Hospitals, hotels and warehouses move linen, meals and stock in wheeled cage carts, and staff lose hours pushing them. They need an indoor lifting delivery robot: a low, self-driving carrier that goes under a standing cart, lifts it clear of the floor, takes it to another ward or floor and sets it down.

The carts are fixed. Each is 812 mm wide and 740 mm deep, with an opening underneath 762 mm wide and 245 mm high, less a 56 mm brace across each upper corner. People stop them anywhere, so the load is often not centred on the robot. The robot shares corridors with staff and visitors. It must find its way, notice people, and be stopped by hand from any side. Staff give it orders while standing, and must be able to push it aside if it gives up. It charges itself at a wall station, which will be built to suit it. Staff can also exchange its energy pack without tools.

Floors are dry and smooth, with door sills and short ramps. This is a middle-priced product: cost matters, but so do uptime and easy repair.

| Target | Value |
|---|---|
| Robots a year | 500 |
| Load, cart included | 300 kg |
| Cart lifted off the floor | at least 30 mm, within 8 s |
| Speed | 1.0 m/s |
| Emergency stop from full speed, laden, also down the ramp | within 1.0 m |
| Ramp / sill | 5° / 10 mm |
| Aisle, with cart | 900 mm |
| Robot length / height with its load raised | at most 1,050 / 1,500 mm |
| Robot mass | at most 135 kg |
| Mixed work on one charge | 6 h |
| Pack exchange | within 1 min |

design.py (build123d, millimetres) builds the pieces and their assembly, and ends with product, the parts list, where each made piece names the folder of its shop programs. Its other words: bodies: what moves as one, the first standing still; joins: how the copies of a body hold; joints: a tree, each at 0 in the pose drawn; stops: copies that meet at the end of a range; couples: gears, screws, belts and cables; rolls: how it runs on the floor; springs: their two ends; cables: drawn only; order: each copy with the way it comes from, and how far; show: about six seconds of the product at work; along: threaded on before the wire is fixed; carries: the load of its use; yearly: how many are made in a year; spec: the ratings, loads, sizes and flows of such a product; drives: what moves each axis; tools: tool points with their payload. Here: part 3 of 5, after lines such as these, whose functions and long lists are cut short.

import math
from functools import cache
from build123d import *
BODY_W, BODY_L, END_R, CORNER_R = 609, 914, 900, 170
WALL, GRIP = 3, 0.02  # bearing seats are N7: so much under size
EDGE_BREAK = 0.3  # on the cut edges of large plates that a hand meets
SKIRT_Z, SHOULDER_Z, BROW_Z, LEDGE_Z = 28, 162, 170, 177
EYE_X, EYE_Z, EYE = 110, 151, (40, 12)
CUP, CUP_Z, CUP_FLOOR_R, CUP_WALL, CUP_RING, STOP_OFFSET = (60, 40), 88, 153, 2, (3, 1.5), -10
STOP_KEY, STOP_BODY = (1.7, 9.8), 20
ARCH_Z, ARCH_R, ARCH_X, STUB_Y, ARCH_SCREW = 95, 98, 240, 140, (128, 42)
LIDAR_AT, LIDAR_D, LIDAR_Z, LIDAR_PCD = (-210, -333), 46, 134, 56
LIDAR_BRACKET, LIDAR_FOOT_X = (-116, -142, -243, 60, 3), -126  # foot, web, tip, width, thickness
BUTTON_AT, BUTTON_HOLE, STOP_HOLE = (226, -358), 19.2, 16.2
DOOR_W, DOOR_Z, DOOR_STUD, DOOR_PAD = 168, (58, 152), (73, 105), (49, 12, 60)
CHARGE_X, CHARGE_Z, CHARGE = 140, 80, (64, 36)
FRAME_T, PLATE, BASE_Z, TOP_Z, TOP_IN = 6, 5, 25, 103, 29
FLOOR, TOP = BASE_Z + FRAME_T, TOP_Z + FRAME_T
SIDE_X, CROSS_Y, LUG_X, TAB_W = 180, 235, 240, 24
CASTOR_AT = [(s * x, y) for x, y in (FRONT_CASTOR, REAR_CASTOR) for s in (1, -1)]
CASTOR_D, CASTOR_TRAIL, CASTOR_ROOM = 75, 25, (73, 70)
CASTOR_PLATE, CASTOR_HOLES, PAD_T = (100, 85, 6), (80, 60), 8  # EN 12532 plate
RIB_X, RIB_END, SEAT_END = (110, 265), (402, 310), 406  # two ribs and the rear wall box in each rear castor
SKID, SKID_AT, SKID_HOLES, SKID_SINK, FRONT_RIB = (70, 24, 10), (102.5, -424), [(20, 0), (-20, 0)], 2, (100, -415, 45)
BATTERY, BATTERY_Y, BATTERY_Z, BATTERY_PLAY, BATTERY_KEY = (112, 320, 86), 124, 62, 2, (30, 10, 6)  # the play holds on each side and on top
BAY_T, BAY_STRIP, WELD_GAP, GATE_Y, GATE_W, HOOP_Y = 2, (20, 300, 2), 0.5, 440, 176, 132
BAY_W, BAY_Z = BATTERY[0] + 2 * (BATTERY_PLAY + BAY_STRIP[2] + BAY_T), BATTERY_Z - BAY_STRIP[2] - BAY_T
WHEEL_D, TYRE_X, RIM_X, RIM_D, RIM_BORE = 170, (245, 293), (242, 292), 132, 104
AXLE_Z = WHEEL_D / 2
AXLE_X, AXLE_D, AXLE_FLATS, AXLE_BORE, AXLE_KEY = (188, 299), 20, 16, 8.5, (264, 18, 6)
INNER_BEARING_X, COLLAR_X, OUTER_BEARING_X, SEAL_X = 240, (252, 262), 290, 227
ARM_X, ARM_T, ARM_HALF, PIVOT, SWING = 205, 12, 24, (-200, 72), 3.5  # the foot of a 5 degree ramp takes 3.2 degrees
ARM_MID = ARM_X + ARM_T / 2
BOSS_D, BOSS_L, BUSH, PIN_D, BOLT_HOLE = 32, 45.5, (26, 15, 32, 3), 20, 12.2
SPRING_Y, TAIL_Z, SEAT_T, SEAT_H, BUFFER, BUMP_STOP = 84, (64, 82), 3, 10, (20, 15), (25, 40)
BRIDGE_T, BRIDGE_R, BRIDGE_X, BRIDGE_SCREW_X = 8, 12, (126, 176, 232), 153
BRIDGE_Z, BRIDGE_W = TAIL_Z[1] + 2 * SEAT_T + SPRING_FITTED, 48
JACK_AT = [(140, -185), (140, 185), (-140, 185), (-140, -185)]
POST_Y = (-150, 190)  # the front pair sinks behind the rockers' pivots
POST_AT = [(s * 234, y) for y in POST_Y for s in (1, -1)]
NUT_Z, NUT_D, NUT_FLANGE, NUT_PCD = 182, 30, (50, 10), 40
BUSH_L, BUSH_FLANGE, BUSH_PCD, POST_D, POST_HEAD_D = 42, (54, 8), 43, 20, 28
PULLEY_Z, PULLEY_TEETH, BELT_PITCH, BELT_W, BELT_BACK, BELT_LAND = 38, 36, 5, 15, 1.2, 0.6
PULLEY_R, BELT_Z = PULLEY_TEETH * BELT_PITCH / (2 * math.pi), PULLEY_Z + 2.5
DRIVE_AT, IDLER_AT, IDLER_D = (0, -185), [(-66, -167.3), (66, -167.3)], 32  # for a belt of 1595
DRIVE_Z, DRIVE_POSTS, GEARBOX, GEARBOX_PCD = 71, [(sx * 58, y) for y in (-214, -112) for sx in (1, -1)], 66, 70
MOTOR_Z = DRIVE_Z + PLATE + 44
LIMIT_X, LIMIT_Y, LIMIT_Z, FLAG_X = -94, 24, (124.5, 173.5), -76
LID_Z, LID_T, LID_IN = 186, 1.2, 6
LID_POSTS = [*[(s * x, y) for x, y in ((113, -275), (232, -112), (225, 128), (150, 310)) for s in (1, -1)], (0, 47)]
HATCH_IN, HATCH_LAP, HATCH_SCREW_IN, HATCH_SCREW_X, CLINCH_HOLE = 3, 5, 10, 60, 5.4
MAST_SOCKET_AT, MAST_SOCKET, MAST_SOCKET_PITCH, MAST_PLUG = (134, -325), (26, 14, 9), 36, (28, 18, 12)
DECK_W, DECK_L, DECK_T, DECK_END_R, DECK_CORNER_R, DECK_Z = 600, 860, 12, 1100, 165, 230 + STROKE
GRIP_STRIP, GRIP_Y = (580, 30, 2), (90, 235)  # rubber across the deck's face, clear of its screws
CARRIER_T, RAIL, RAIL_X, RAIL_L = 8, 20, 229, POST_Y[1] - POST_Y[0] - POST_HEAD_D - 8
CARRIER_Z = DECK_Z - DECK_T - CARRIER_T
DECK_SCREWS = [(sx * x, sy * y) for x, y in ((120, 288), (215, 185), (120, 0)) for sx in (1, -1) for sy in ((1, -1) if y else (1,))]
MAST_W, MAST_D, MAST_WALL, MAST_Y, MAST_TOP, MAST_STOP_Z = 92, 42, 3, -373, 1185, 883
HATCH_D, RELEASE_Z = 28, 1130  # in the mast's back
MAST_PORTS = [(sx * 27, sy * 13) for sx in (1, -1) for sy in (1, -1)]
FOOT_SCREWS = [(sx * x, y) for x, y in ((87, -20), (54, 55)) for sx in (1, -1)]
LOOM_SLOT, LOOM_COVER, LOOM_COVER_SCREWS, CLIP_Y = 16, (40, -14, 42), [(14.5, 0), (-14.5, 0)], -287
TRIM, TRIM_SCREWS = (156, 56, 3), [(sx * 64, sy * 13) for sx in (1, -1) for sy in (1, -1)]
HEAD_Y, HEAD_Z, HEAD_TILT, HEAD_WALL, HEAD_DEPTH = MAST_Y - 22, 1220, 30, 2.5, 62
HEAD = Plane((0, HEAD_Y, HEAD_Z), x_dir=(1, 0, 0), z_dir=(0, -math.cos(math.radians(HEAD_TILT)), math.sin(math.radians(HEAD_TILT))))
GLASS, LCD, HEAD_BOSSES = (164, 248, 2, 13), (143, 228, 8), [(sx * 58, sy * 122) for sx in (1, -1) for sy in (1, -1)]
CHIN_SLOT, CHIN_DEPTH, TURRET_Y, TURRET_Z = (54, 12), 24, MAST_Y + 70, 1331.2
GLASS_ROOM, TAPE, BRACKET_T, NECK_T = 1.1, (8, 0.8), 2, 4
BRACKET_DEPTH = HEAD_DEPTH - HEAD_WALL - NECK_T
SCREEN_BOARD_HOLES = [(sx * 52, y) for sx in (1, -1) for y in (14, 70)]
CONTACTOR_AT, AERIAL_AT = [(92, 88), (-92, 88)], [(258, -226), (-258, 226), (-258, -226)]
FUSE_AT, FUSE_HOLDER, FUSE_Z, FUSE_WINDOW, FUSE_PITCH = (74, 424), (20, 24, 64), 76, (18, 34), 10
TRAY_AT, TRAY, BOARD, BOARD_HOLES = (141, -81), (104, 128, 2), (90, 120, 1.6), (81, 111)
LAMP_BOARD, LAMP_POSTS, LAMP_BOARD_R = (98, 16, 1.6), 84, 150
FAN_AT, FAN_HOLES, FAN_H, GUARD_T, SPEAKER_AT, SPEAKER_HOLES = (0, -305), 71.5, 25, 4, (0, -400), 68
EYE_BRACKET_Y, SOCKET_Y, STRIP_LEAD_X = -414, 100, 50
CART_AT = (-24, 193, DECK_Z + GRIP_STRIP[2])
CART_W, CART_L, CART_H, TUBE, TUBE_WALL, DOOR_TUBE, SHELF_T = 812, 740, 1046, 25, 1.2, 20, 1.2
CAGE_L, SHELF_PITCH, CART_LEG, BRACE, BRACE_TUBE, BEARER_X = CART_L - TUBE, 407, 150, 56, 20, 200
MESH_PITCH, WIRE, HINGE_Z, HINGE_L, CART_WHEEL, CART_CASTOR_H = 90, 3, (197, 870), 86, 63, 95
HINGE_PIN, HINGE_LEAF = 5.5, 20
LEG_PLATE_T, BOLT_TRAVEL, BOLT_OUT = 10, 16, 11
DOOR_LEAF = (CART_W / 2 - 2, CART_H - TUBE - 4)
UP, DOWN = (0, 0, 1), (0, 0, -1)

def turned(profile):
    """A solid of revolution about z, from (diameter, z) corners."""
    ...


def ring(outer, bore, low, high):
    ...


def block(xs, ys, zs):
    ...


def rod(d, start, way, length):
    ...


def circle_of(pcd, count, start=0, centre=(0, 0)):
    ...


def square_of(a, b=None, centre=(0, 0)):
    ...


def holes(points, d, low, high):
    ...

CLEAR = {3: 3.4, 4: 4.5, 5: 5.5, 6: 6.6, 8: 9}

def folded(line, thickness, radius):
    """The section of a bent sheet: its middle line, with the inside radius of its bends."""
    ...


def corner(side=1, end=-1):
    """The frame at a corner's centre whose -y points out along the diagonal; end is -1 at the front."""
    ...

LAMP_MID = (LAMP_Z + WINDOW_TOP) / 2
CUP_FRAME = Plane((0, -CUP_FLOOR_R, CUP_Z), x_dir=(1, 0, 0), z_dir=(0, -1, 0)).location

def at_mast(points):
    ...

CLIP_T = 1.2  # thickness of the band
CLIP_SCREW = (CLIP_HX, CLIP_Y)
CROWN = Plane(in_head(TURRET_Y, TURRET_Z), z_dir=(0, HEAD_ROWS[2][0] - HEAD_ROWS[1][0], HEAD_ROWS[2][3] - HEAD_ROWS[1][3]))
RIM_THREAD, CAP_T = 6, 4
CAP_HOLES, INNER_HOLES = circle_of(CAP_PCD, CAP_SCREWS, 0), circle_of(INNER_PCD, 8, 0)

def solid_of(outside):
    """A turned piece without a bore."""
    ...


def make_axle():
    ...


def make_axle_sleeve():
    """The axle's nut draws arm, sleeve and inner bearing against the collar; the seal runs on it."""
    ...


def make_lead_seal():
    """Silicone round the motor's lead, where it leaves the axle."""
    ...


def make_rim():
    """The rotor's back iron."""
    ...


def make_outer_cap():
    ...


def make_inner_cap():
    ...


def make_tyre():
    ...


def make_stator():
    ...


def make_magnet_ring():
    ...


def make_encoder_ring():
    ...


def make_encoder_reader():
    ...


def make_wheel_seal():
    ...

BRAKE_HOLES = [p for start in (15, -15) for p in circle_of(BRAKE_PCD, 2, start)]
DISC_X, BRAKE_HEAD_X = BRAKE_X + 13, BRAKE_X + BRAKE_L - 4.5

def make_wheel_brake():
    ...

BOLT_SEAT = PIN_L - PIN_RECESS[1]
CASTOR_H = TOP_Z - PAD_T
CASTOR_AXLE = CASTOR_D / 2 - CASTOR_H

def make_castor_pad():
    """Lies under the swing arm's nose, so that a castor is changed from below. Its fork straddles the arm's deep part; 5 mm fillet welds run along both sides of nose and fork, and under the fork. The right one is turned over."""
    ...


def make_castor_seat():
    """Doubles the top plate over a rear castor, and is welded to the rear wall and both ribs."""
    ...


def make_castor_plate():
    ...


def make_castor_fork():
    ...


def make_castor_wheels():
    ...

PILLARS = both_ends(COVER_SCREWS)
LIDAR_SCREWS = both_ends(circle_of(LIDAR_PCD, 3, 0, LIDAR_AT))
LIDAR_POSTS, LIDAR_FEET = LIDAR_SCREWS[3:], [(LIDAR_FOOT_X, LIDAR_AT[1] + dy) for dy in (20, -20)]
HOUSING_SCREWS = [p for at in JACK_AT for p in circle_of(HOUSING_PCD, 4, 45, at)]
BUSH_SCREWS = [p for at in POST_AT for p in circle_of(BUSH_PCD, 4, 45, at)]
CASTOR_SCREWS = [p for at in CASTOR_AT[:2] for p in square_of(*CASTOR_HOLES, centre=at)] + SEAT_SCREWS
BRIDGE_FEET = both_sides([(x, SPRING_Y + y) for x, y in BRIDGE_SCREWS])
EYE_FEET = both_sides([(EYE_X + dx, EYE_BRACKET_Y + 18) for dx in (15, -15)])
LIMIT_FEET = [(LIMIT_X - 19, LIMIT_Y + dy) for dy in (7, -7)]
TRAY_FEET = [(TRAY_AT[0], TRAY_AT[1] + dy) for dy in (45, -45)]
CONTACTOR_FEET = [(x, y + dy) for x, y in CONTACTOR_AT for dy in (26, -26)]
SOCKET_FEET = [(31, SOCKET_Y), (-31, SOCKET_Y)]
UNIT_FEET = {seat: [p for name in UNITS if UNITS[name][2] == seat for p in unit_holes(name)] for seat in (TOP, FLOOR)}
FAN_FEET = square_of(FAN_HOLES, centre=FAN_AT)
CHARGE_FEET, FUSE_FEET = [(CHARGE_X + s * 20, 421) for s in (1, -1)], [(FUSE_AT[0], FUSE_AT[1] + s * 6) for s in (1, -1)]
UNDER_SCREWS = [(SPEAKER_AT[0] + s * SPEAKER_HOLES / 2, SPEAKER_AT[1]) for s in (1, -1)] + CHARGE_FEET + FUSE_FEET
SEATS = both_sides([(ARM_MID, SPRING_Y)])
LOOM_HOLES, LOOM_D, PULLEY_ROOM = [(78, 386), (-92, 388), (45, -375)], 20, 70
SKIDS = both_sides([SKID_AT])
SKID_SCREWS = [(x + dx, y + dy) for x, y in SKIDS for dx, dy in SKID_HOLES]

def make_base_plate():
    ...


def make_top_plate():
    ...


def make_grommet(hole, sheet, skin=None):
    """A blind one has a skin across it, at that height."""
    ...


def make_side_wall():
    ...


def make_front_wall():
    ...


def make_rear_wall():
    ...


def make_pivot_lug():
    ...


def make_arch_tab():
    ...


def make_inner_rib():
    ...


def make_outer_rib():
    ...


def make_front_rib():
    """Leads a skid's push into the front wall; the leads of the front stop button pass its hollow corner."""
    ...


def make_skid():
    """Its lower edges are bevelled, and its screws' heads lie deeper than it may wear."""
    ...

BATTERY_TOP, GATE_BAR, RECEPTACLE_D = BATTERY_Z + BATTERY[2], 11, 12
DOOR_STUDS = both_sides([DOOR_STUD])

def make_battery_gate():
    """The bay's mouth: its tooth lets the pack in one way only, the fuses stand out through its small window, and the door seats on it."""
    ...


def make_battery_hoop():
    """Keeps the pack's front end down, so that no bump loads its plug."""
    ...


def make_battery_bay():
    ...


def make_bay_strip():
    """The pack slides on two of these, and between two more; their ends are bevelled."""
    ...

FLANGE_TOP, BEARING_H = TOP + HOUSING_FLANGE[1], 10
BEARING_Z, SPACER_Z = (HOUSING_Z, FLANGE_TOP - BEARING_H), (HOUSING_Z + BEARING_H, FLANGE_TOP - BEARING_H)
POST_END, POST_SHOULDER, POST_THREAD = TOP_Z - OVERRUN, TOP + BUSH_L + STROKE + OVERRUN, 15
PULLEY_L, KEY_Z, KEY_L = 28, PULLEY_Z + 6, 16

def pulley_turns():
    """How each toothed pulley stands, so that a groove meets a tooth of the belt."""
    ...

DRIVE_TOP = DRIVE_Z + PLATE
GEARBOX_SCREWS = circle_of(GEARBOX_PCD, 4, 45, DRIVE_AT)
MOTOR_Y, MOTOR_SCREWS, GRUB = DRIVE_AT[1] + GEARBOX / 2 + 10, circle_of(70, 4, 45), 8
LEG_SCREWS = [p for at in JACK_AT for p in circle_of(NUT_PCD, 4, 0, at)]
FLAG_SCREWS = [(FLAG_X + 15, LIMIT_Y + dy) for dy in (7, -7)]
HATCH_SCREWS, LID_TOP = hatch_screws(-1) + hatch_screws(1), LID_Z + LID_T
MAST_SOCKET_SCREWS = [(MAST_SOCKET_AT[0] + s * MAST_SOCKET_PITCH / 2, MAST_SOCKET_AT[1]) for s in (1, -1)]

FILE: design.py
def make_fuse_holder():
    """Stands on the base beside the bay; its three blade fuses are drawn with it, and are pulled at the battery door."""
    (x, y), (width, length, height) = FUSE_AT, FUSE_HOLDER
    with BuildPart() as holder:
        with BuildSketch(Plane.XY.offset(FLOOR)):
            with Locations(FUSE_AT):
                RectangleRounded(width, length, 2)
        extrude(amount=height)
        with BuildSketch(Plane.XZ.offset(-GATE_Y)):
            with Locations((x, FUSE_Z)):
                RectangleRounded(FUSE_WINDOW[0] - 3, FUSE_WINDOW[1] - 3, 1.5)
        extrude(amount=GATE_Y - y)
        with BuildSketch(Plane.XZ.offset(-GATE_Y)):
            with Locations((x, FUSE_Z)), GridLocations(0, FUSE_PITCH, 1, 3):
                Rectangle(11, 3.8)
        extrude(amount=-8)
        add(holes(FUSE_FEET, 4, FLOOR, FLOOR + 10), mode=Mode.SUBTRACT)
    return holder.part


def make_contactor():
    with BuildPart() as contactor:
        with BuildSketch():
            SlotOverall(62, 20, rotation=90)
        extrude(amount=3)
        add(solid_of([(40, 0), (40, 44), (36, 46)]))
        add(holes([(9, 0), (-9, 0)], 8, 46, 52))
        add(holes([(0, 26), (0, -26)], CLEAR[4], 0, 3), mode=Mode.SUBTRACT)
    return contactor.part


PLUG_Z, POLE_X, POLE_Y, POLE_D = TOP + 16, (11.5, -11.5), (SOCKET_Y - 2, BATTERY_Y - 2), 6
SIGNAL_X, SIGNAL_D = (4, 0, -4), 2  # the pack's bus: CAN high, CAN low and their ground
PLUG, PLUG_PLAY, SOCKET_HALF = (36, 12, 12), 0.3, 25


def pole_holes():
    return [rod(d, (x, POLE_Y[0], PLUG_Z), (0, 1, 0), POLE_Y[1] - POLE_Y[0] + 1) for places, d in ((POLE_X, POLE_D), (SIGNAL_X, SIGNAL_D)) for x in places]

def make_battery():
    width, length, height = BATTERY
    key_x, key_w, key_depth = BATTERY_KEY
    middle, back, groove = BATTERY_Z + height / 2, BATTERY_Y + length, key_w / 2 + BATTERY_PLAY
    with BuildPart() as battery:
        with BuildSketch(Plane.XZ.offset(-BATTERY_Y)):
            with Locations((0, middle)):
                RectangleRounded(width, height, 6)
        extrude(amount=-length)
        chamfer(battery.edges().group_by(Axis.Y)[0], 4)
        add(block((-PLUG[0] / 2, PLUG[0] / 2), (BATTERY_Y - PLUG[1], BATTERY_Y), (PLUG_Z - PLUG[2] / 2, PLUG_Z + PLUG[2] / 2)))
        chamfer(battery.edges().group_by(Axis.Y)[0], 1.5)
        add(pole_holes(), mode=Mode.SUBTRACT)
        add(block((key_x - groove, key_x + groove), (BATTERY_Y, back), (BATTERY_TOP - key_depth - BATTERY_PLAY, BATTERY_TOP)), mode=Mode.SUBTRACT)
        with BuildSketch(Plane.XZ.offset(-back)):  # a well, with the handle across it
            with Locations((0, middle)):
                RectangleRounded(82, 60, 8)
        extrude(amount=36, mode=Mode.SUBTRACT)
        add(rod(12, (-42, back - 6.5, middle), (1, 0, 0), 84))
    return battery.part


def make_battery_socket():
    """The chamfers of mouth and plug catch 4.5 of offset. The mouth floats 3 each way in its case, more than the bay leaves the pack; it is drawn in one with it."""
    width, height = PLUG[0] + 2 * PLUG_PLAY, PLUG[2] + 2 * PLUG_PLAY
    with BuildPart() as socket:
        add([block((-SOCKET_HALF - 12, SOCKET_HALF + 12), (SOCKET_Y - 8, SOCKET_Y + 8), (TOP, TOP + 3)), block((-SOCKET_HALF, SOCKET_HALF), (SOCKET_Y - 12, BATTERY_Y), (TOP, TOP + 28))])
        with BuildSketch(Plane.XZ.offset(-BATTERY_Y)):
            with Locations((0, PLUG_Z)):
                Rectangle(width, height)
        extrude(amount=PLUG[1] + 0.5, mode=Mode.SUBTRACT)
        chamfer(socket.faces().sort_by(Axis.Y)[-1].inner_wires()[0].edges(), 3)
        add([*holes(SOCKET_FEET, CLEAR[4], TOP, TOP + 3), *pole_holes()], mode=Mode.SUBTRACT)
    return socket.part


def make_battery_contact(d):
    length = POLE_Y[1] - POLE_Y[0]
    return solid_of([(d + 0.04, 0), (d + 0.04, length - d / 3), (d * 2 / 3, length)])


def make_charge_block():
    with BuildPart() as part:
        add(block((CHARGE_X - 30, CHARGE_X + 30), (411, 430), (FLOOR, CHARGE_Z + 17)))
        with BuildSketch(Plane.XZ.offset(-425)):
            with Locations((CHARGE_X, CHARGE_Z)):
                RectangleRounded(CHARGE[0] - 1, CHARGE[1] - 1, 4.5)
        extrude(amount=-24)
        add(holes(CHARGE_FEET, 4, FLOOR, FLOOR + 10), mode=Mode.SUBTRACT)
        add([rod(4, (x, 449, z), (0, -1, 0), 13) for x, z in square_of(30, 16, (CHARGE_X, CHARGE_Z))], mode=Mode.SUBTRACT)
    return part.part


def make_charge_contact():
    with BuildPart() as contact:
        add([block((-26, 26), (0, 1.5), (-5, 5)), *[rod(4.04, (x, 0, 0), (0, -1, 0), 12) for x in (15, -15)]])
    return contact.part


def make_fan():
    with BuildPart() as fan:
        with BuildSketch():
            RectangleRounded(80, 80, 5)
            Circle(38, mode=Mode.SUBTRACT)
            with Locations(*square_of(FAN_HOLES)):
                Circle(CLEAR[4] / 2, mode=Mode.SUBTRACT)
        extrude(amount=FAN_H)
        add(rod(32, (0, 0, 0), UP, FAN_H - 2))
        with BuildSketch():
            with PolarLocations(27, 4):
                Rectangle(26, 3)
        extrude(amount=3)
        with PolarLocations(25.5, 7):
            add(Pos(0, 0, 14) * Rot(35, 0, 0) * block((-11, 11), (-9, 9), (-0.6, 0.6)))
    return fan.part


def make_fan_guard():
    with BuildPart() as guard:
        with BuildSketch():
            RectangleRounded(80, 80, 5)
            for radius in (38, 30, 22, 14):
                Circle(radius, mode=Mode.SUBTRACT)
                Circle(radius - 6)
            for turn in (0, 90):
                Rectangle(78, 2.5, rotation=turn)
            with Locations(*square_of(FAN_HOLES)):
                Circle(CLEAR[4] / 2, mode=Mode.SUBTRACT)
        extrude(amount=GUARD_T)
    return guard.part


def make_speaker():
    with BuildPart() as speaker:
        with BuildSketch():
            SlotOverall(SPEAKER_HOLES + 12, 14)
        extrude(amount=8)
        add(solid_of([(56, 0), (56, 8), (34, 18), (34, 28)]))
        add([solid_of([(50, 0), (24, 10)]), *holes([(SPEAKER_HOLES / 2, 0), (-SPEAKER_HOLES / 2, 0)], 4, 0, 8)], mode=Mode.SUBTRACT)
    return speaker.part


def make_aerial():
    return solid_of([(6, -FRAME_T), (6, 0), (12, 0), (12, 12), (9, 14), (8, 48), (5, 50)])


def make_lidar():
    with BuildPart() as lidar:
        add(solid_of([(66, 0), (66, 6), (48, 6), (48, 38), (LIDAR_D - 4, 38), (LIDAR_D - 4, 48), (LIDAR_D, 48), (LIDAR_D, 78), (LIDAR_D - 5, 81)]))
        add(holes(circle_of(LIDAR_PCD, 3), CLEAR[3], 0, 6), mode=Mode.SUBTRACT)
    return lidar.part


def make_lidar_bracket():
    """Holds the front lidar out over the right swing arm's nose."""
    foot, web, tip, width, t = LIDAR_BRACKET
    with BuildPart() as bracket:
        section = folded([(foot, TOP + t / 2), (web, TOP + t / 2), (web, LIDAR_Z - t / 2), (tip, LIDAR_Z - t / 2)], t, t)
        extrude(Plane.XZ.offset(-LIDAR_AT[1]) * section, amount=width / 2, both=True)
        add(holes(LIDAR_FEET, CLEAR[4], TOP, TOP + t) + holes(LIDAR_SCREWS[:3], 3, LIDAR_Z - t, LIDAR_Z), mode=Mode.SUBTRACT)
    return bracket.part


def stereo_camera(size, screws, tapped):
    """Looks along +z from its back."""
    with BuildPart() as camera:
        with BuildSketch():
            RectangleRounded(*size[:2], 5)
        extrude(amount=size[2])
        add([Pos(x, 0, size[2]) * solid_of([(6, -1.5), (9, 0)]) for x in (-13, 0, 13)], mode=Mode.SUBTRACT)
        add(holes(screws, 3 if tapped else CLEAR[3], 0, 7 if tapped else size[2]), mode=Mode.SUBTRACT)
    return camera.part


EYE_SCREWS, CHIN_SCREWS, CROWN_SCREWS = [(16, 0), (-16, 0)], [(31, 0), (-31, 0)], [(19, 0), (-19, 0)]


def make_front_camera():
    return stereo_camera((58, 20, 18), EYE_SCREWS, True)


def make_chin_camera():
    return stereo_camera((72, 18, 10), CHIN_SCREWS, False)


def make_crown_camera():
    with BuildPart() as camera:
        with BuildSketch():
            RectangleRounded(46, 22, 3)
        extrude(amount=4)
        add([block((-13, 13), (-11, 11), (0, 14)), solid_of([(14, 14), (14, 26)])])
        add(holes(CROWN_SCREWS, CLEAR[3], 0, 4), mode=Mode.SUBTRACT)
    return camera.part


def make_camera_bracket():
    y = EYE_BRACKET_Y + BRACKET_T / 2
    with BuildPart() as bracket:
        extrude(Plane.YZ * folded([(y, EYE_Z + 10), (y, TOP + 1), (y + 27, TOP + 1)], BRACKET_T, BRACKET_T), amount=24, both=True)
        add(holes([(dx, EYE_BRACKET_Y + 18) for dx in (15, -15)], CLEAR[4], TOP, TOP + 3), mode=Mode.SUBTRACT)
        add([rod(CLEAR[3], (x, EYE_BRACKET_Y, EYE_Z), (0, 1, 0), 3) for x, _ in EYE_SCREWS], mode=Mode.SUBTRACT)
    return bracket.part


def make_board_tray():
    width, length, t = TRAY
    x = width / 2 - t / 2
    with BuildPart() as tray:
        extrude(Plane.XZ * folded([(-x, 14), (-x, t / 2), (x, t / 2), (x, 14)], t, t), amount=length / 2, both=True)
        add(holes(square_of(*BOARD_HOLES), 4.2, 0, t) + holes([(0, y - TRAY_AT[1]) for _, y in TRAY_FEET], CLEAR[4], 0, t), mode=Mode.SUBTRACT)
    return tray.part


def bare_board(size, screws):
    with BuildPart() as board:
        with BuildSketch():
            Rectangle(*size[:2])
            with Locations(*screws):
                Circle(1.6, mode=Mode.SUBTRACT)
        extrude(amount=size[2])
    return board.part


LAMP_SCREWS = [(LAMP_POSTS / 2, 0), (-LAMP_POSTS / 2, 0)]


def make_safety_board():
    return bare_board(BOARD, square_of(*BOARD_HOLES))


def make_lamp_board():
    return bare_board(LAMP_BOARD, LAMP_SCREWS)


def make_screen_board():
    with BuildPart() as board:
        add([block((-58, 58), (8, 76), (0, 1.6)), block((-20, 20), (24, 60), (1.6, 10)), block((-40, 40), (8, 14), (1.6, 7))])
        add(holes(SCREEN_BOARD_HOLES, 3.2, 0, 2), mode=Mode.SUBTRACT)
    return board.part


CHIN_Y, CROWN_Z, HEAD_LOOM, HEAD_LOOM_D = -118, 1291, (0, MAST_Y - 1), 18
BRACKET_MID = BRACKET_DEPTH + NECK_T / 2


def bracket_tab(z, reach):
    """A level tab's middle line in the head's frame: where it leaves the bracket's back, and its tip."""
    tilt = math.radians(HEAD_TILT)
    up = (z - HEAD_Z + BRACKET_MID * math.sin(tilt)) / math.cos(tilt)
    return (up, -BRACKET_MID), (up - reach * math.sin(tilt), -BRACKET_MID + reach * math.cos(tilt))


def make_head_bracket():
    """Lies in the back of the head: a tongue sits on the mast, and two tabs carry the cameras."""
    back, (root, tip), (crown_root, crown_tip) = -BRACKET_MID, bracket_tab(MAST_TOP + NECK_T / 2, 46), bracket_tab(CROWN_Z, 32)
    with BuildPart() as bracket:
        with BuildSketch(Plane.XY.offset(-BRACKET_DEPTH)):
            RectangleRounded(138, 258, 8)
            with Locations((0, (root[0] + 4 - 103) / 2)):
                RectangleRounded(MAST_W + 2, root[0] + 4 + 103, 2, mode=Mode.SUBTRACT)
            with Locations((0, CHIN_Y + 6.5 - 20)):
                RectangleRounded(86, 40, 2, mode=Mode.SUBTRACT)
            with Locations((0, crown_root[0] - 11 + 20)):
                RectangleRounded(60, 40, 2, mode=Mode.SUBTRACT)
            for points, d in ((HEAD_BOSSES, CLEAR[4]), (SCREEN_BOARD_HOLES, 4.2)):
                with Locations(*points):
                    Circle(d / 2, mode=Mode.SUBTRACT)
        extrude(amount=-NECK_T)
        for line, width in (([(root[0] + 8, back), root, tip], 86), ([(CHIN_Y + 10, back), (CHIN_Y, back), (CHIN_Y, -14)], 78), ([(crown_root[0] - 15, back), crown_root, crown_tip], 52)):
            extrude(Plane.YZ * folded(line, NECK_T, NECK_T), amount=width / 2, both=True)
        on_mast = HEAD.location.inverse()
        add([on_mast * h for h in holes(at_mast(MAST_PORTS), CLEAR[5], MAST_TOP - 1, MAST_TOP + NECK_T + 1) + holes([HEAD_LOOM], HEAD_LOOM_D, MAST_TOP - 1, MAST_TOP + NECK_T + 1)], mode=Mode.SUBTRACT)
        add([on_mast * h for h in holes([(x, TURRET_Y) for x, _ in CROWN_SCREWS], 3, CROWN_Z - 3, CROWN_Z + 3)], mode=Mode.SUBTRACT)
        add([rod(3, (x, CHIN_Y - 3, -CHIN_DEPTH), (0, 1, 0), 6) for x, _ in CHIN_SCREWS], mode=Mode.SUBTRACT)
    return bracket.part


def make_stop_button():
    """Collar, M16x1 neck with a key, and two opening contacts in a short body; the panel's face is z = 0."""
    width, reach = STOP_KEY
    with BuildPart() as button:
        add(solid_of([(15, -STOP_BODY), (15, -10), (16, -10), (16, 0), (26, 0), (26, 5), (22, 6), (12.1, 6), (12.1, 1)]))
        add(block((0.1 - width / 2, width / 2 - 0.1), (0, reach - 0.3), (0.2 - CUP_WALL, 0)))
    return button.part


def make_stop_head():
    return solid_of([(12, 4.5), (12, 9.5), (28, 10), (30, 12), (30, 18.5), (27, 21.5), (23, 21.5), (17, 20.6), (8, 20.1)])


def make_panel_button():
    return solid_of([(17, -28), (17, -12), (19, -12), (19, 0), (26, 0), (25, 1.5), (18, 2.5)])


def make_limit_switch():
    return solid_of([(8, -40), (8, 0)])


# ================================================================ Standard parts
HEADS = {"ISO4762": {3: (5.5, 3), 4: (7, 4), 5: (8.5, 5), 6: (10, 6), 12: (18, 12)}, "ISO7380": {3: (5.7, 1.65), 4: (7.6, 2.2), 5: (9.5, 2.75), 6: (10.5, 3.3), 8: (14, 4.4)}, "TAPPING": {2.9: (5.5, 2.4), 3.9: (7.4, 3.2)}}


@cache
def make_screw(name):
    """By its standard's name, such as ISO4762 M5x16."""
    standard, size = name.split()
    d, length = map(float, size.lstrip("M").split("x"))
    shank = [(0.2 * d, -length), (d, 0.8 * d - length)] if standard == "TAPPING" else [(0.8 * d, -length), (d, 0.1 * d - length)]
    if standard == "ISO10642":
        head, top = [(d, -0.62 * d), (2.24 * d, 0)], 0
    else:
        across, top = HEADS[standard][d]
        head = [(d, 0), (across, 0), *([(across, 0.9 * top), (0.9 * across, top)] if standard == "ISO4762" else [(across, 0.15 * top), (0.85 * across, 0.6 * top), (0.55 * across, top)])]
    with BuildPart() as screw:
        add(solid_of(shank + head))
        with BuildSketch(Plane.XY.offset(top)):
            RegularPolygon(0.3 * d, 6, major_radius=False)
        extrude(amount=-0.4 * d, mode=Mode.SUBTRACT)
    return screw.part


def make_nut(d, flats, height):
    with BuildPart() as nut:
        with BuildSketch():
            RegularPolygon(flats / 2, 6, major_radius=False)
            Circle(d / 2, mode=Mode.SUBTRACT)
        extrude(amount=height)
    return nut.part


def make_lock_nut(d, flats, height, whole):
    """ISO 10511."""
    with BuildPart() as nut:
        add(make_nut(d, flats, height))
        add(turned([(d, height), (0.94 * flats, height), (0.8 * flats, whole), (d, whole)]))
    return nut.part


def make_clinch_nut():
    """M4; its shank stands in the sheet, below z = 0."""
    return turned([(4, -0.9), (CLINCH_HOLE, -0.9), (CLINCH_HOLE, 0), (7.9, 0), (7.9, 2), (4, 2)])


def make_standoff(d, flats, length):
    """Hexagon standoff with a stud below and a thread above."""
    with BuildPart() as standoff:
        with BuildSketch():
            RegularPolygon(flats / 2, 6, major_radius=False)
        extrude(amount=length)
        add(rod(d, (0, 0, 0), DOWN, max(d, 5)))
        add(rod(d, (0, 0, length), DOWN, 2.5 * d), mode=Mode.SUBTRACT)
    return standoff.part


def make_key(width, length):
    """DIN 6885 A: long along z, high along x."""
    with BuildPart() as key:
        with BuildSketch(Plane.YZ):
            SlotOverall(length, width, rotation=90)
        extrude(amount=width)
    return key.part


STUD_GRIP, STUD_D, STUD_PIN = 2.5 + PLATE + 4, 5.4, (2.2, 10)


def make_door_stud():
    """Wing head, spring cup and cross pin; its retaining ring is left out."""
    d, length = STUD_PIN
    with BuildPart() as stud:
        add(solid_of([(3, -STUD_GRIP - d - 2.5), (STUD_D, -STUD_GRIP - d - 1), (STUD_D, 0), (12, 0), (12, 6), (8, 7)]))
        add(rod(d, (-length / 2, 0, -STUD_GRIP - d / 2), (1, 0, 0), length))
        with BuildSketch(Plane.XZ):
            with Locations((0, 9.5)):
                RectangleRounded(22, 6, 2.5)
        extrude(amount=1.2, both=True)
    return stud.part


def stud_way(low, high):
    """The keyhole that lets a stud and its cross pin through."""
    return [rod(STUD_D + 0.3, (0, 0, low), UP, high - low), block((-STUD_PIN[0] / 2 - 0.3, STUD_PIN[0] / 2 + 0.3), (-STUD_PIN[1] / 2 - 0.3, STUD_PIN[1] / 2 + 0.3), (low, high))]


def make_stud_receptacle():
    """Pressed into the gate from behind; the gate's face is z = 0. Its cam is drawn flat."""
    back = -PLATE - 4
    with BuildPart() as receptacle:
        add(solid_of([(15, back), (15, -PLATE), (RECEPTACLE_D + 0.05, -PLATE), (RECEPTACLE_D + 0.05, -0.8), (RECEPTACLE_D - 0.6, -0.3)]))
        add(stud_way(back, 0), mode=Mode.SUBTRACT)
    return receptacle.part


# ================================================================ The cage cart that the robot carries
def tube(length, size=TUBE, mitre=False):
    """Square tube along x about its middle. Mitred, its long side is -y."""
    with BuildPart() as part:
        with BuildSketch(Plane.YZ):
            RectangleRounded(size, size, 1.5)
            RectangleRounded(size - 2 * TUBE_WALL, size - 2 * TUBE_WALL, 0.3, mode=Mode.SUBTRACT)
        extrude(amount=length / 2, both=True)
        if mitre:
            for side in (1, -1):
                split(bisect_by=Plane((side * length / 2, -size / 2, 0), z_dir=(-side, -1, 0)))
    return part.part


INNER_W, INNER_L, BEARER_L, CAGE_POST = CART_W - 2 * TUBE, CAGE_L - 2 * TUBE, CART_L - 2 * TUBE, CART_H - 3 * TUBE
BRACE_L = BRACE * math.sqrt(2)
SHELF_Z = [2 * TUBE + k * SHELF_PITCH for k in range(3)]
TIER_H, TOP_TIER_H = SHELF_PITCH - TUBE, CART_H - TUBE - SHELF_Z[2]
CAGE_Y = (CAGE_L - CART_L) / 2
# length, size, mitred
TUBES = {"Cart end rail": (CART_W, TUBE, True), "Cart base rail": (CART_L, TUBE, True), "Cart side rail": (CAGE_L, TUBE, True), "Cart post": (CAGE_POST, TUBE, False),
         "Shelf end rail": (INNER_W, TUBE, False), "Shelf side rail": (INNER_L, TUBE, False), "Cart bearer": (BEARER_L, TUBE, False), "Cart leg": (CART_LEG - LEG_PLATE_T, TUBE, False),
         "Cart brace": (BRACE_L, BRACE_TUBE, True), "Door stile": (DOOR_LEAF[1], DOOR_TUBE, True), "Door rail": (DOOR_LEAF[0], DOOR_TUBE, True)}


def make_cart_tube(name):
    return tube(*TUBES[name])


def make_shelf():
    with BuildPart() as shelf:
        with BuildSketch():
            Rectangle(INNER_W + 14, INNER_L + 14)
            with GridLocations(INNER_W + 14, INNER_L + 14, 2, 2):
                Rectangle(15, 15, mode=Mode.SUBTRACT)
        extrude(amount=SHELF_T)
        chamfer(shelf.edges().group_by(Axis.Z)[-1], EDGE_BREAK)
    return shelf.part


def make_leg_plate():
    with BuildPart() as plate:
        with BuildSketch():
            RectangleRounded(TUBE, TUBE, 1.5)
            Circle(5, mode=Mode.SUBTRACT)
        extrude(amount=LEG_PLATE_T)
    return plate.part


def mesh(width, height, first):
    """Welded wire mesh standing on XZ; first is the height of its lowest wire."""
    across = int(width // MESH_PITCH)
    with BuildPart() as panel:
        add([rod(WIRE, ((k - (across - 1) / 2) * MESH_PITCH, 1.2, 0), UP, height) for k in range(across)])
        add([rod(WIRE, (-width / 2, -1.2, z), (1, 0, 0), width) for z in range(first, int(height) - 8, MESH_PITCH)])
    return panel.part


def hinge_half(way, width, knuckles):
    """The pin stands at x = HINGE_PIN, along z; the leaf lies on x = 0."""
    with BuildPart() as half:
        add(block((0, 2), (4 * way, width * way), (-HINGE_L / 2, HINGE_L / 2)))
        for k in knuckles:
            low, high = (k - 2.5) * HINGE_L / 5 + 0.1, (k - 1.5) * HINGE_L / 5 - 0.1
            add([rod(10, (HINGE_PIN, 0, low), UP, high - low), block((0, 2), (0, 4 * way), (low, high))])
        add(rod(5 if way < 0 else 5.1, (HINGE_PIN, 0, 1 - HINGE_L / 2), UP, HINGE_L - 2), mode=Mode.ADD if way < 0 else Mode.SUBTRACT)
    return half.part


def make_post_hinge():
    return hinge_half(-1, HINGE_LEAF + 2, (0, 2, 4))


def make_door_hinge():
    return hinge_half(1, HINGE_LEAF, (1, 3))


def bolt_guide(span, face, eyes):
    """A drop bolt lifts along x; its door's face is y = 0, the frame's stands further out."""
    with BuildPart() as guide:
        add([block(span, (face, BOLT_OUT - 5), (-9, 9)), *[rod(12, (start, BOLT_OUT, 0), (1, 0, 0), length) for start, length in eyes]])
        add(rod(8.6, (-30, BOLT_OUT, 0), (1, 0, 0), 100), mode=Mode.SUBTRACT)
    return guide.part


def make_bolt_barrel():
    return bolt_guide((2, 37 + BOLT_TRAVEL), 0, [(2, 20), (27 + BOLT_TRAVEL, 10)])


def make_bolt_keeper():
    return bolt_guide((-20, -2), TUBE - DOOR_TUBE - 1, [(-12, 10)])


def make_door_bolt():
    with BuildPart() as bolt:
        add([rod(8, (3 - BOLT_TRAVEL, BOLT_OUT, 0), (1, 0, 0), 69), rod(5, (24.5, BOLT_OUT, 0), (0, 1, 0), 16)])
    return bolt.part


CART_TRAIL, CART_AXLE = 26, CART_WHEEL / 2 - CART_CASTOR_H


def make_cart_stem():
    return solid_of([(20, -18), (20, -12), (50, -12), (56, -10), (56, -6), (44, -3), (22, -3), (22, 0), (10, 0), (10, 15)])


def make_cart_castor():
    """Swivel head, fork and side brake; the wheel trails toward +y."""
    with BuildPart() as castor:
        add(solid_of([(50, -24), (54, -22), (54, -13), (50, -12.05), (20.1, -12.05), (20.1, -18.1)]))
        for x in (-19, 16.5):
            with BuildSketch(Plane.YZ.offset(x)):
                Polygon((-20, -20), (-18, -34), (CART_TRAIL - 10, CART_AXLE - 8), (CART_TRAIL + 10, CART_AXLE - 8), (CART_TRAIL + 12, -30), (20, -20), align=None)
            extrude(amount=2.5)
        add(rod(8, (-22, CART_TRAIL, CART_AXLE), (1, 0, 0), 50))
        with BuildSketch(Plane.YZ.offset(19)):  # the brake's pedal
            Polygon((8, -16), (21, -16), (34, -44), (70, -52), (70, -57), (36, CART_AXLE - 8), (14, CART_AXLE - 4), align=None)
        extrude(amount=2.5)
        add(block((19, 30), (54, 72), (-54, -51.5)))
        with BuildSketch(Plane.YZ.offset(21.5)):
            with Locations((CART_TRAIL, CART_AXLE)):
                RegularPolygon(7.5, 6)
        extrude(amount=5)
    return castor.part


def make_cart_wheel():
    half = [(8.1, 16.2), (16, 16.2), (16, 12), (44, 12), (46, 15), (CART_WHEEL - 6, 15), (CART_WHEEL, 11)]
    return turned([*half, *[(d, -z) for d, z in half[::-1]]])


# ================================================================ Where each copy stands
def on(at, z, x=None):
    return Plane(at, x_dir=x, z_dir=z).location


def above(points, z):
    return [Pos(x, y, z) for x, y in points]


def below(points, z):
    return [Pos(x, y, z) * Rot(180, 0, 0) for x, y in points]


def within(frames, places):
    return [frame * place for frame in frames for place in places]


def lengthwise(x):
    """An upright plate of the frame that begins at x on the left, and its twin on the right."""
    return [on((start, 0, 0), (1, 0, 0), (0, 1, 0)) for start in (x, -x - PLATE)]


def crosswise(y):
    return [on((0, y + PLATE, 0), (0, -1, 0), (1, 0, 0))]


def frame_ends(length, z, mid=0):
    """The front and the rear tube of one of the cart's frames."""
    return [CART * Pos(0, mid + s * (length - TUBE) / 2, z) * Rot(0, 0, 90 + 90 * s) for s in (-1, 1)]


def frame_sides(z, mid=0):
    return [CART * Pos(s * (CART_W - TUBE) / 2, mid, z) * Rot(0, 0, 90 * s) for s in SIDES]


SIDES, HERE, TWICE, FLIP = (1, -1), [Pos()], [Pos(), Rot(0, 0, 180)], Rot(0, 180, 0)
AXLES = [on((0, 0, AXLE_Z), (s, 0, 0), (0, s, 0)) for s in SIDES]
PIVOTS = [on((s * (SIDE_X + PLATE), *PIVOT), (s, 0, 0)) for s in SIDES]
CASTORS = above(CASTOR_AT, CASTOR_H)
GATE = [on((x, GATE_Y + PLATE, z), (0, 1, 0), (1, 0, 0)) for x, z in DOOR_STUDS]
BUTTONS, CLIP_GRIP = [Pos(*BUTTON_AT, LEDGE_Z + WALL), on((0, MAST_Y + MAST_D / 2, RELEASE_Z), (0, 1, 0), (1, 0, 0))], 2 * CLIP_T + 0.2
STRIP_Y = GATE_Y - 2 - BAY_STRIP[1] / 2
SHAFTS = [Pos(*at) * Rot(0, 0, turn) for at, turn in zip([*JACK_AT, DRIVE_AT], pulley_turns())]
JACKS, MOTOR = above(JACK_AT, 0), [on((0, MOTOR_Y, MOTOR_Z), (0, 1, 0), (1, 0, 0))]
LAMPS = within([corner(side, end) for end in (-1, 1) for side in SIDES], [on((0, BOARD[2] - LAMP_BOARD_R, LAMP_MID), (0, -1, 0), (1, 0, 0))])
CUPS = within([corner(), corner(-1, 1)], [CUP_FRAME])
STOPS = [*within(CUPS, [Pos(STOP_OFFSET, 0)]), on((0, MAST_Y - MAST_D / 2, MAST_STOP_Z), (0, -1, 0), (1, 0, 0))]
EYES = [on((s * EYE_X, EYE_BRACKET_Y, EYE_Z), (0, -1, 0), (1, 0, 0)) for s in SIDES]
CHIN = [HEAD.location * on((0, CHIN_Y - NECK_T / 2, -CHIN_DEPTH), (0, -1, 0), (1, 0, 0))]
IN_HEAD, ON_TRAY, STANDOFF_H = [HEAD.location], [Pos(*TRAY_AT, TOP)], 8
CART = Pos(*CART_AT)
CART_RINGS, CAGE_BACK = (1.5 * TUBE, CART_H - TUBE / 2), CART_L / 2 - TUBE
CART_LEGS = within([CART], above(square_of(CART_W - TUBE, CART_L - TUBE), -CART_LEG))
DOORS = [CART * on((s * (CART_W - DOOR_LEAF[0]) / 2, CAGE_BACK + 1 + DOOR_TUBE / 2, (CART_H + TUBE) / 2), (0, -1, 0), (1, 0, 0)) for s in SIDES]
FRONT_PANE, SIDE_PANES = frame_ends(CAGE_L, 0, CAGE_Y)[:1], frame_sides(0, CAGE_Y)
TIERS, TOP_TIER = [Pos(0, 0, SHELF_Z[0]), Pos(0, 0, SHELF_Z[1] + TIER_H) * FLIP], [Pos(0, 0, SHELF_Z[2])]
BRACE_IN = BRACE / 2 - BRACE_TUBE / 2 / math.sqrt(2)

AT = {
    # frame
    "Side wall": lengthwise(SIDE_X), "Pivot lug": lengthwise(LUG_X), "Inner rib": lengthwise(RIB_X[0]), "Outer rib": lengthwise(RIB_X[1]), "Front rib": lengthwise(FRONT_RIB[0]),
    "Front wall": crosswise(-CROSS_Y - PLATE), "Rear wall": crosswise(CROSS_Y), "Battery gate": crosswise(GATE_Y), "Battery hoop": crosswise(HOOP_Y),
    "Arch tab": [on((s * (BODY_W / 2 - WALL - PLATE - 0.5), e * ARCH_SCREW[0], 0), (s, 0, 0), (0, s, 0)) for s in SIDES for e in (-1, 1)],
    "Bay strip": [Pos(s * 38, STRIP_Y, BAY_Z + BAY_T) for s in SIDES] + [Pos(s * (BAY_W / 2 - BAY_T), STRIP_Y, TOP_Z - 2 - BAY_STRIP[0] / 2) * Rot(0, -90 * s, 0) for s in SIDES],
    "Castor pad": [CASTORS[0], CASTORS[1] * Pos(0, 0, PAD_T) * FLIP], "Castor seat": [Pos(0, 0, CASTOR_H), Pos(0, 0, TOP_Z) * FLIP],
    "Castor plate": [at * Rot(0, 0, turn) for at, turn in zip(CASTORS, (0, 0, -45, 45))], "Castor fork": CASTORS,
    "Castor wheels": within(CASTORS, [on((0, CASTOR_TRAIL, CASTOR_AXLE), (1, 0, 0))]),
    "Skid": above(SKIDS, BASE_Z - SKID[2]), "Skid screw": below(SKID_SCREWS, BASE_Z - SKID[2] + SKID_SINK),
    "Castor screw": below(CASTOR_SCREWS, CASTOR_H - CASTOR_PLATE[2]), "Floor plug": above([*JACK_AT, DRIVE_AT], BASE_Z), "Loom grommet": above(LOOM_HOLES, TOP_Z),
    # wheels
    **dict.fromkeys(("Axle", "Axle sleeve", "Lead seal", "Stator", "Encoder reader", "Rim", "Magnet ring", "Tyre", "Outer cap", "Inner cap", "Encoder ring", "Wheel brake", "Brake disc", "Brake hub"), AXLES),
    **dict.fromkeys(("Inner bearing core", "Inner bearing ring"), within(AXLES, [Pos(0, 0, INNER_BEARING_X)])),
    **dict.fromkeys(("Outer bearing core", "Outer bearing ring"), within(AXLES, [Pos(0, 0, OUTER_BEARING_X)])),
    "Stator key": within(AXLES, [Pos(0, AXLE_D / 2 - 3.5, AXLE_KEY[0] + AXLE_KEY[1] / 2) * Rot(0, 0, 90)]),
    "Wheel seal": within(AXLES, [Pos(0, 0, SEAL_X)]),
    "Outer cap screw": within(AXLES, above(CAP_HOLES, RIM_X[1] + CAP_T)),
    "Inner cap screw": within(AXLES, below(INNER_HOLES, RIM_X[0] - CAP_T)),
    "Brake screw": within(AXLES, above(BRAKE_HOLES, BRAKE_HEAD_X)),
    "Axle nut": within(AXLES, below([(0, 0)], ARM_X)),
    "Swing arm": [on((s * ARM_MID, 0, AXLE_Z), (1, 0, 0), (0, 1, 0)) for s in SIDES],
    "Arm boss": [on((s * ARM_MID, *PIVOT), (s, 0, 0)) for s in SIDES],
    "Arm bush": [on((s * (ARM_MID + e * (BOSS_L / 2 + BUSH[3])), *PIVOT), (-s * e, 0, 0)) for s in SIDES for e in (1, -1)],
    "Pivot pin": PIVOTS, "Pivot bolt": within(PIVOTS, [Pos(0, 0, BOLT_SEAT)]), "Pivot nut": within(PIVOTS, below([(0, 0)], -PLATE)),
    "Spring seat": above(SEATS, TAIL_Z[1]) + below(SEATS, BRIDGE_Z),
    "Seat screw": above(SEATS, TAIL_Z[1] + SEAT_H),
    "Spring": above(SEATS, TAIL_Z[1] + SEAT_T),
    "Buffer": above(SEATS, FLOOR), "Bump stop": below(SEATS, BRIDGE_Z - SEAT_H),
    "Spring bridge": within([Pos(0, SPRING_Y)], TWICE), "Bridge screw": above(BRIDGE_FEET, TOP + BRIDGE_T),
    # lift
    **dict.fromkeys(("Screw housing", "Lead nut", "Lift leg", "Bearing spacer", "Thrust collar", "Pulley spacer"), JACKS),
    **dict.fromkeys(("Screw bearing core", "Screw bearing ring"), within(JACKS, [Pos(0, 0, z) for z in BEARING_Z])),
    "Stop ring": above(POST_AT, POST_END) + below(POST_AT, POST_SHOULDER),
    "Lead screw": SHAFTS[:4], "Gearbox output": SHAFTS[4:], "Pulley": SHAFTS,
    "Pulley key": within(SHAFTS, [Pos(3.5, 0, KEY_Z + KEY_L / 2)]), "Pulley nut": within(SHAFTS, below([(0, 0)], PULLEY_Z)),
    "Nut screw": below(LEG_SCREWS, NUT_Z), "Housing screw": above(HOUSING_SCREWS, FLANGE_TOP),
    "Ball bush": above(POST_AT, TOP), "Bush screw": above(BUSH_SCREWS, TOP + BUSH_FLANGE[1]),
    "Guide post": above(POST_AT, 0), "Stop washer": below(POST_AT, POST_END), "Washer screw": below(POST_AT, POST_END - 3),

    "Belt": [Pos(0, 0, BELT_Z)],
    "Drive post": above(DRIVE_POSTS, FLOOR), "Drive plate screw": above(DRIVE_POSTS, DRIVE_TOP), "Gearbox screw": below(GEARBOX_SCREWS, DRIVE_Z),
    "Gearbox input": MOTOR, "Lift motor": MOTOR, "Lift rotor": MOTOR, "Motor screw": within(MOTOR, above(MOTOR_SCREWS, 8)),
    "Set screw": within(MOTOR, [on((0, -12, -GRUB), (0, -1, 0))]),
    "Idler stud": above(IDLER_AT, 0), "Idler": above(IDLER_AT, 0), "Idler nut": above(IDLER_AT, DRIVE_TOP),
    "Carrier rail": [Pos(s * RAIL_X, sum(POST_Y) / 2, CARRIER_Z - RAIL / 2) * Rot(0, 0, 90) for s in SIDES],
    "Leg screw": above(LEG_SCREWS, CARRIER_Z + CARRIER_T), "Post screw": above(POST_AT, CARRIER_Z + CARRIER_T),
    "Flag screw": below(FLAG_SCREWS, CARRIER_Z - BRACKET_T),
    "Limit switch": [on((FLAG_X - 3, LIMIT_Y, z), (1, 0, 0)) for z in LIMIT_Z],
    "Switch nut": [on((LIMIT_X + s * 1.5, LIMIT_Y, z), (s, 0, 0), (0, 1, 0)) for s in SIDES for z in LIMIT_Z],
    "Lid post": above(LID_POSTS, TOP), "Lid screw": above(LID_POSTS, LID_TOP), "Hatch nut": below(HATCH_SCREWS, LID_Z), "Hatch screw": above(HATCH_SCREWS, LID_TOP + LID_T),
    **dict.fromkeys(("Mast socket", "Mast plug"), above([MAST_SOCKET_AT], LID_Z)), "Mast socket screw": above(MAST_SOCKET_SCREWS, LID_TOP),
    # electrics
    "Contactor": above(CONTACTOR_AT, TOP), "Aerial": above(AERIAL_AT, TOP),
    "Unit screw": above(UNIT_FEET[FLOOR], FLOOR + 3) + above(UNIT_FEET[TOP] + CONTACTOR_FEET + SOCKET_FEET + LIMIT_FEET + LIDAR_FEET, TOP + 3) + above(EYE_FEET + TRAY_FEET, TOP + BRACKET_T),
    "Fan": [Pos(*FAN_AT, FLOOR)], "Fan guard": [Pos(*FAN_AT, FLOOR + FAN_H)], "Fan screw": above(FAN_FEET, FLOOR + FAN_H + GUARD_T),
    "Speaker": [Pos(*SPEAKER_AT, FLOOR)], "Floor screw": below(UNDER_SCREWS, BASE_Z),
    **{name: [on((x, POLE_Y[0], PLUG_Z), (0, 1, 0)) for x in places] for name, places in (("Battery contact", POLE_X), ("Signal contact", SIGNAL_X))},
    "Plus contact": [Pos(CHARGE_X, 449, CHARGE_Z + 8)], "Minus contact": [Pos(CHARGE_X, 449, CHARGE_Z - 8)],
    "Board tray": ON_TRAY, "Safety board": within(ON_TRAY, [Pos(0, 0, STANDOFF_H)]),
    "Board standoff": within(ON_TRAY, above(square_of(*BOARD_HOLES), 0)) + within(IN_HEAD, above(SCREEN_BOARD_HOLES, HEAD_WALL - HEAD_DEPTH)),
    "Board screw": within(ON_TRAY, above(square_of(*BOARD_HOLES), STANDOFF_H + BOARD[2])) + within(IN_HEAD, above(SCREEN_BOARD_HOLES, HEAD_WALL - HEAD_DEPTH + STANDOFF_H + BOARD[2])),
    "Lidar": within(TWICE, [Pos(*LIDAR_AT, LIDAR_Z)]), "Lidar post": above(LIDAR_POSTS, TOP), "Lidar screw": above(LIDAR_SCREWS, LIDAR_Z + 6),
    "Camera bracket": [Pos(s * EYE_X, 0) for s in SIDES], "Front camera": EYES, "Camera screw": within(EYES, below(EYE_SCREWS, -BRACKET_T)),
    # covers
    "Pillar": above(PILLARS, TOP), "Cover screw": above(PILLARS, LEDGE_Z + WALL),
    "Left lens": [corner()], "Right lens": [corner(-1)], "Rear lens": [corner(s, 1) for s in SIDES],
    "Lamp board": LAMPS, "Lamp screw": within(LAMPS, below(LAMP_SCREWS, 0)),
    "Stop cup": CUPS[:1], "Rear stop cup": CUPS[1:], "Stop button": STOPS, "Stop head": STOPS, "Stop nut": within(STOPS[:2], below([(0, 0)], -CUP_WALL)) + within(STOPS[2:], below([(0, 0)], -MAST_WALL)),
    **dict.fromkeys(("Switch strip", "Bumper", "Wheel arch", "Top cover"), TWICE),
    "Arch screw": [on((s * (BODY_W / 2 + WALL), e * ARCH_SCREW[0], ARCH_SCREW[1]), (s, 0, 0)) for s in SIDES for e in (-1, 1)],
    "Panel button": BUTTONS[:1], "Release switch": BUTTONS[1:], "Button nut": [at * Pos(0, 0, -wall) * Rot(180, 0, 0) for at, wall in zip(BUTTONS, (WALL, MAST_WALL))],
    "Cover plug": within(TWICE[1:], above([BUTTON_AT], LEDGE_Z)),
    "Stud receptacle": GATE, "Door stud": within(GATE, [Pos(0, 0, 2.5)]), "Door pad": [Pos(s * DOOR_PAD[0], BATTERY_Y + BATTERY[1], DOOR_STUD[1]) for s in SIDES],
    # deck, mast and head
    "Grip strip": above([(0, s * y) for y in GRIP_Y for s in SIDES], DECK_Z),
    "Deck": [Pos(0, 0, DECK_Z)], "Deck screw": above(at_mast(FOOT_SCREWS) + DECK_SCREWS, DECK_Z),
    "Mast foot": [Pos(0, MAST_Y, CARRIER_Z)], "Foot screw": below(at_mast(MAST_PORTS), CARRIER_Z),
    "Loom cover": [Pos(0, MAST_Y, CARRIER_Z - BRACKET_T)], "Loom cover screw": below(at_mast(LOOM_COVER_SCREWS), CARRIER_Z - BRACKET_T),
    "Loom clip": below([(0, CLIP_Y)], DECK_Z - DECK_T), "Clip screw": below([CLIP_SCREW], DECK_Z - DECK_T - CLIP_GRIP),
    "Hatch plug": [on((0, MAST_Y + MAST_D / 2 - MAST_WALL, MAST_STOP_Z), (0, 1, 0))],
    "Mast trim": [Pos(0, MAST_Y, DECK_Z - TRIM[2])], "Trim screw": above(at_mast(TRIM_SCREWS), DECK_Z),
    "Mast": [Pos(0, MAST_Y, DECK_Z - DECK_T)], "Mast screw": above(at_mast(MAST_PORTS), MAST_TOP + NECK_T),
    **dict.fromkeys(("Head shell", "Head back", "Head bracket", "Screen", "Screen tape"), IN_HEAD), "Head grommet": above([HEAD_LOOM], MAST_TOP),
    "Head screw": within(IN_HEAD, below(HEAD_BOSSES, -HEAD_DEPTH)),
    "Screen board": within(IN_HEAD, [Pos(0, 0, HEAD_WALL - HEAD_DEPTH + STANDOFF_H)]),
    "Chin camera": CHIN, "Chin screw": within(CHIN, above(CHIN_SCREWS, 10)),
    "Crown camera": [Pos(0, TURRET_Y, CROWN_Z + NECK_T / 2)], "Crown screw": above([(x, TURRET_Y) for x, _ in CROWN_SCREWS], CROWN_Z + NECK_T / 2 + 4),
    "Crown window": [HEAD.location * CROWN.location],
    # cart
    "Cart end rail": frame_ends(CART_L, TUBE / 2) + [p for z in CART_RINGS for p in frame_ends(CAGE_L, z, CAGE_Y)],
    "Cart base rail": frame_sides(TUBE / 2),
    "Cart side rail": [p for z in CART_RINGS for p in frame_sides(z, CAGE_Y)],
    "Cart bearer": frame_sides(5 + TUBE / 2 - CART_LEG) + [CART * Pos(s * BEARER_X, 0, TUBE / 2) * Rot(0, 0, 90) for s in SIDES],
    "Cart leg": within(CART_LEGS, [Pos(0, 0, (CART_LEG + LEG_PLATE_T) / 2) * Rot(0, 90, 0)]), "Leg plate": CART_LEGS,
    "Cart brace": [CART * on((s * (INNER_W / 2 - BRACE_IN), e * (CART_L - TUBE) / 2, -BRACE_IN), (0, -s, 0), (s, 0, -1)) for s in SIDES for e in (1, -1)],
    "Cart post": [CART * Pos(x, y, 2 * TUBE + CAGE_POST / 2) * Rot(0, 90, 0) for x, y in square_of(CART_W - TUBE, CAGE_L - TUBE, (0, CAGE_Y))],
    "Shelf end rail": [p for z in SHELF_Z[1:] for p in frame_ends(CAGE_L, z - TUBE / 2, CAGE_Y)],
    "Shelf side rail": [p for z in SHELF_Z[1:] for p in frame_sides(z - TUBE / 2, CAGE_Y)],
    "Shelf": [CART * Pos(0, CAGE_Y, z) for z in SHELF_Z],
    "Front mesh": within(FRONT_PANE, TIERS), "Side mesh": [pane * tier for tier in TIERS for pane in SIDE_PANES],
    "Top front mesh": within(FRONT_PANE, TOP_TIER), "Top side mesh": within(SIDE_PANES, TOP_TIER),
    "Door stile": within(DOORS, [Pos(s * (DOOR_LEAF[0] - DOOR_TUBE) / 2, 0) * Rot(0, 0, 90 * s) for s in SIDES]),
    "Door rail": within(DOORS, [Pos(0, s * (DOOR_LEAF[1] - DOOR_TUBE) / 2) * Rot(0, 0, 90 + 90 * s) for s in SIDES]),
    "Door mesh": within(DOORS, [Pos(0, DOOR_TUBE - DOOR_LEAF[1] / 2) * Rot(-90, 0, 0)]),
    **dict.fromkeys(("Post hinge", "Door hinge"), [CART * Pos(s * CART_W / 2, CAGE_BACK, z) * Rot(0, 90 - 90 * s, 0) for s in SIDES for z in HINGE_Z]),
    **dict.fromkeys(("Bolt barrel", "Bolt keeper", "Door bolt"), [CART * on((s * (2 + DOOR_TUBE / 2), CAGE_BACK + 1 + DOOR_TUBE, TUBE + 1), (-1, 0, 0), UP) for s in SIDES]),
    "Cart stem": CART_LEGS, "Cart castor": CART_LEGS, "Cart wheel": within(CART_LEGS, [on((0, CART_TRAIL, CART_AXLE), (1, 0, 0))]),
}
SCREWS = {
    "Castor screw": "ISO7380 M8x16", "Outer cap screw": "ISO7380 M4x10", "Inner cap screw": "ISO7380 M3x8", "Brake screw": "ISO4762 M4x25", "Seat screw": "ISO10642 M6x20",
    "Clip screw": "ISO7380 M4x8", "Bridge screw": "ISO4762 M6x14", "Nut screw": "ISO4762 M5x20", "Housing screw": "ISO4762 M6x14", "Bush screw": "ISO4762 M5x14",
    "Washer screw": "ISO7380 M8x16", "Drive plate screw": "ISO7380 M6x12", "Gearbox screw": "ISO4762 M5x14", "Motor screw": "ISO4762 M4x16", "Leg screw": "ISO7380 M5x16",
    "Post screw": "ISO7380 M8x20", "Flag screw": "ISO7380 M4x8", "Unit screw": "ISO7380 M4x8", "Fan screw": "ISO4762 M4x35", "Floor screw": "ISO10642 M4x12",
    "Board screw": "ISO7380 M3x6", "Lidar screw": "ISO4762 M3x10", "Camera screw": "ISO7380 M3x8", "Cover screw": "ISO10642 M4x12", "Lamp screw": "TAPPING 2.9x9.5",
    "Arch screw": "ISO7380 M4x12", "Deck screw": "ISO10642 M6x20", "Foot screw": "ISO10642 M5x20", "Trim screw": "ISO10642 M3x10", "Mast screw": "ISO7380 M5x16",
    "Head screw": "TAPPING 3.9x16", "Chin screw": "ISO7380 M3x14", "Crown screw": "ISO7380 M3x8", "Pivot bolt": "ISO4762 M12x80", "Lid screw": "ISO7380 M4x10", "Loom cover screw": "ISO7380 M4x8",
    "Hatch screw": "ISO7380 M4x8", "Mast socket screw": "ISO7380 M3x6", "Skid screw": "ISO10642 M6x16",
}


def put(name, piece=None):
    """The copies of a piece; a screw needs only its name."""
    piece = piece or make_screw(SCREWS[name])
    return [place * piece for place in AT.get(name, HERE)]


if __name__ == "__main__":
    assembly = Compound(children=[
        *put("Base plate", make_base_plate()),  # Base plate
        *put("Side wall", make_side_wall()),  # Side wall
        *put("Front wall", make_front_wall()),  # Front wall
        *put("Rear wall", make_rear_wall()),  # Rear wall
        *put("Pivot lug", make_pivot_lug()),  # Pivot lug
        *put("Arch tab", make_arch_tab()),  # Arch tab
        *put("Inner rib", make_inner_rib()),  # Inner rib
        *put("Outer rib", make_outer_rib()),  # Outer rib
        *put("Front rib", make_front_rib()),  # Front rib
        *put("Battery gate", make_battery_gate()),  # Battery gate
        *put("Battery hoop", make_battery_hoop()),  # Battery hoop
        *put("Battery bay", make_battery_bay()),  # Battery bay
        *put("Bay strip", make_bay_strip()),  # Bay strip
        *put("Top plate", make_top_plate()),  # Top plate
        *put("Castor pad", make_castor_pad()),  # Castor pad
        *put("Castor seat", make_castor_seat()),  # Castor seat
        *put("Castor plate", make_castor_plate()),  # Castor plate
        *put("Castor fork", make_castor_fork()),  # Castor fork
        *put("Castor wheels", make_castor_wheels()),  # Castor wheels
        *put("Castor screw"),  # Castor screw
        *put("Skid", make_skid()),  # Skid
        *put("Skid screw"),  # Skid screw
        *put("Floor plug", make_grommet(PULLEY_ROOM, FRAME_T, -1.5)),  # Floor plug
        *put("Loom grommet", make_grommet(LOOM_D, FRAME_T)),  # Loom grommet
        *put("Axle", make_axle()),  # Axle
        *put("Axle sleeve", make_axle_sleeve()),  # Axle sleeve
        *put("Lead seal", make_lead_seal()),  # Lead seal
        *put("Stator key", make_key(AXLE_KEY[2], AXLE_KEY[1])),  # Stator key
        *put("Stator", make_stator()),  # Stator
        *put("Encoder reader", make_encoder_reader()),  # Encoder reader
        *put("Inner bearing core", ring(27, 20, 0, 12)),  # Inner bearing core
        *put("Inner bearing ring", ring(42, 27.6, 0, 12)),  # Inner bearing ring
        *put("Outer bearing core", ring(20.4, 15, 0, 9)),  # Outer bearing core
        *put("Outer bearing ring", ring(32, 21, 0, 9)),  # Outer bearing ring
        *put("Rim", make_rim()),  # Rim
        *put("Magnet ring", make_magnet_ring()),  # Magnet ring
        *put("Tyre", make_tyre()),  # Tyre
        *put("Outer cap", make_outer_cap()),  # Outer cap
        *put("Inner cap", make_inner_cap()),  # Inner cap
        *put("Encoder ring", make_encoder_ring()),  # Encoder ring
        *put("Wheel seal", make_wheel_seal()),  # Wheel seal
        *put("Outer cap screw"),  # Outer cap screw
        *put("Inner cap screw"),  # Inner cap screw
        *put("Wheel brake", make_wheel_brake()),  # Wheel brake
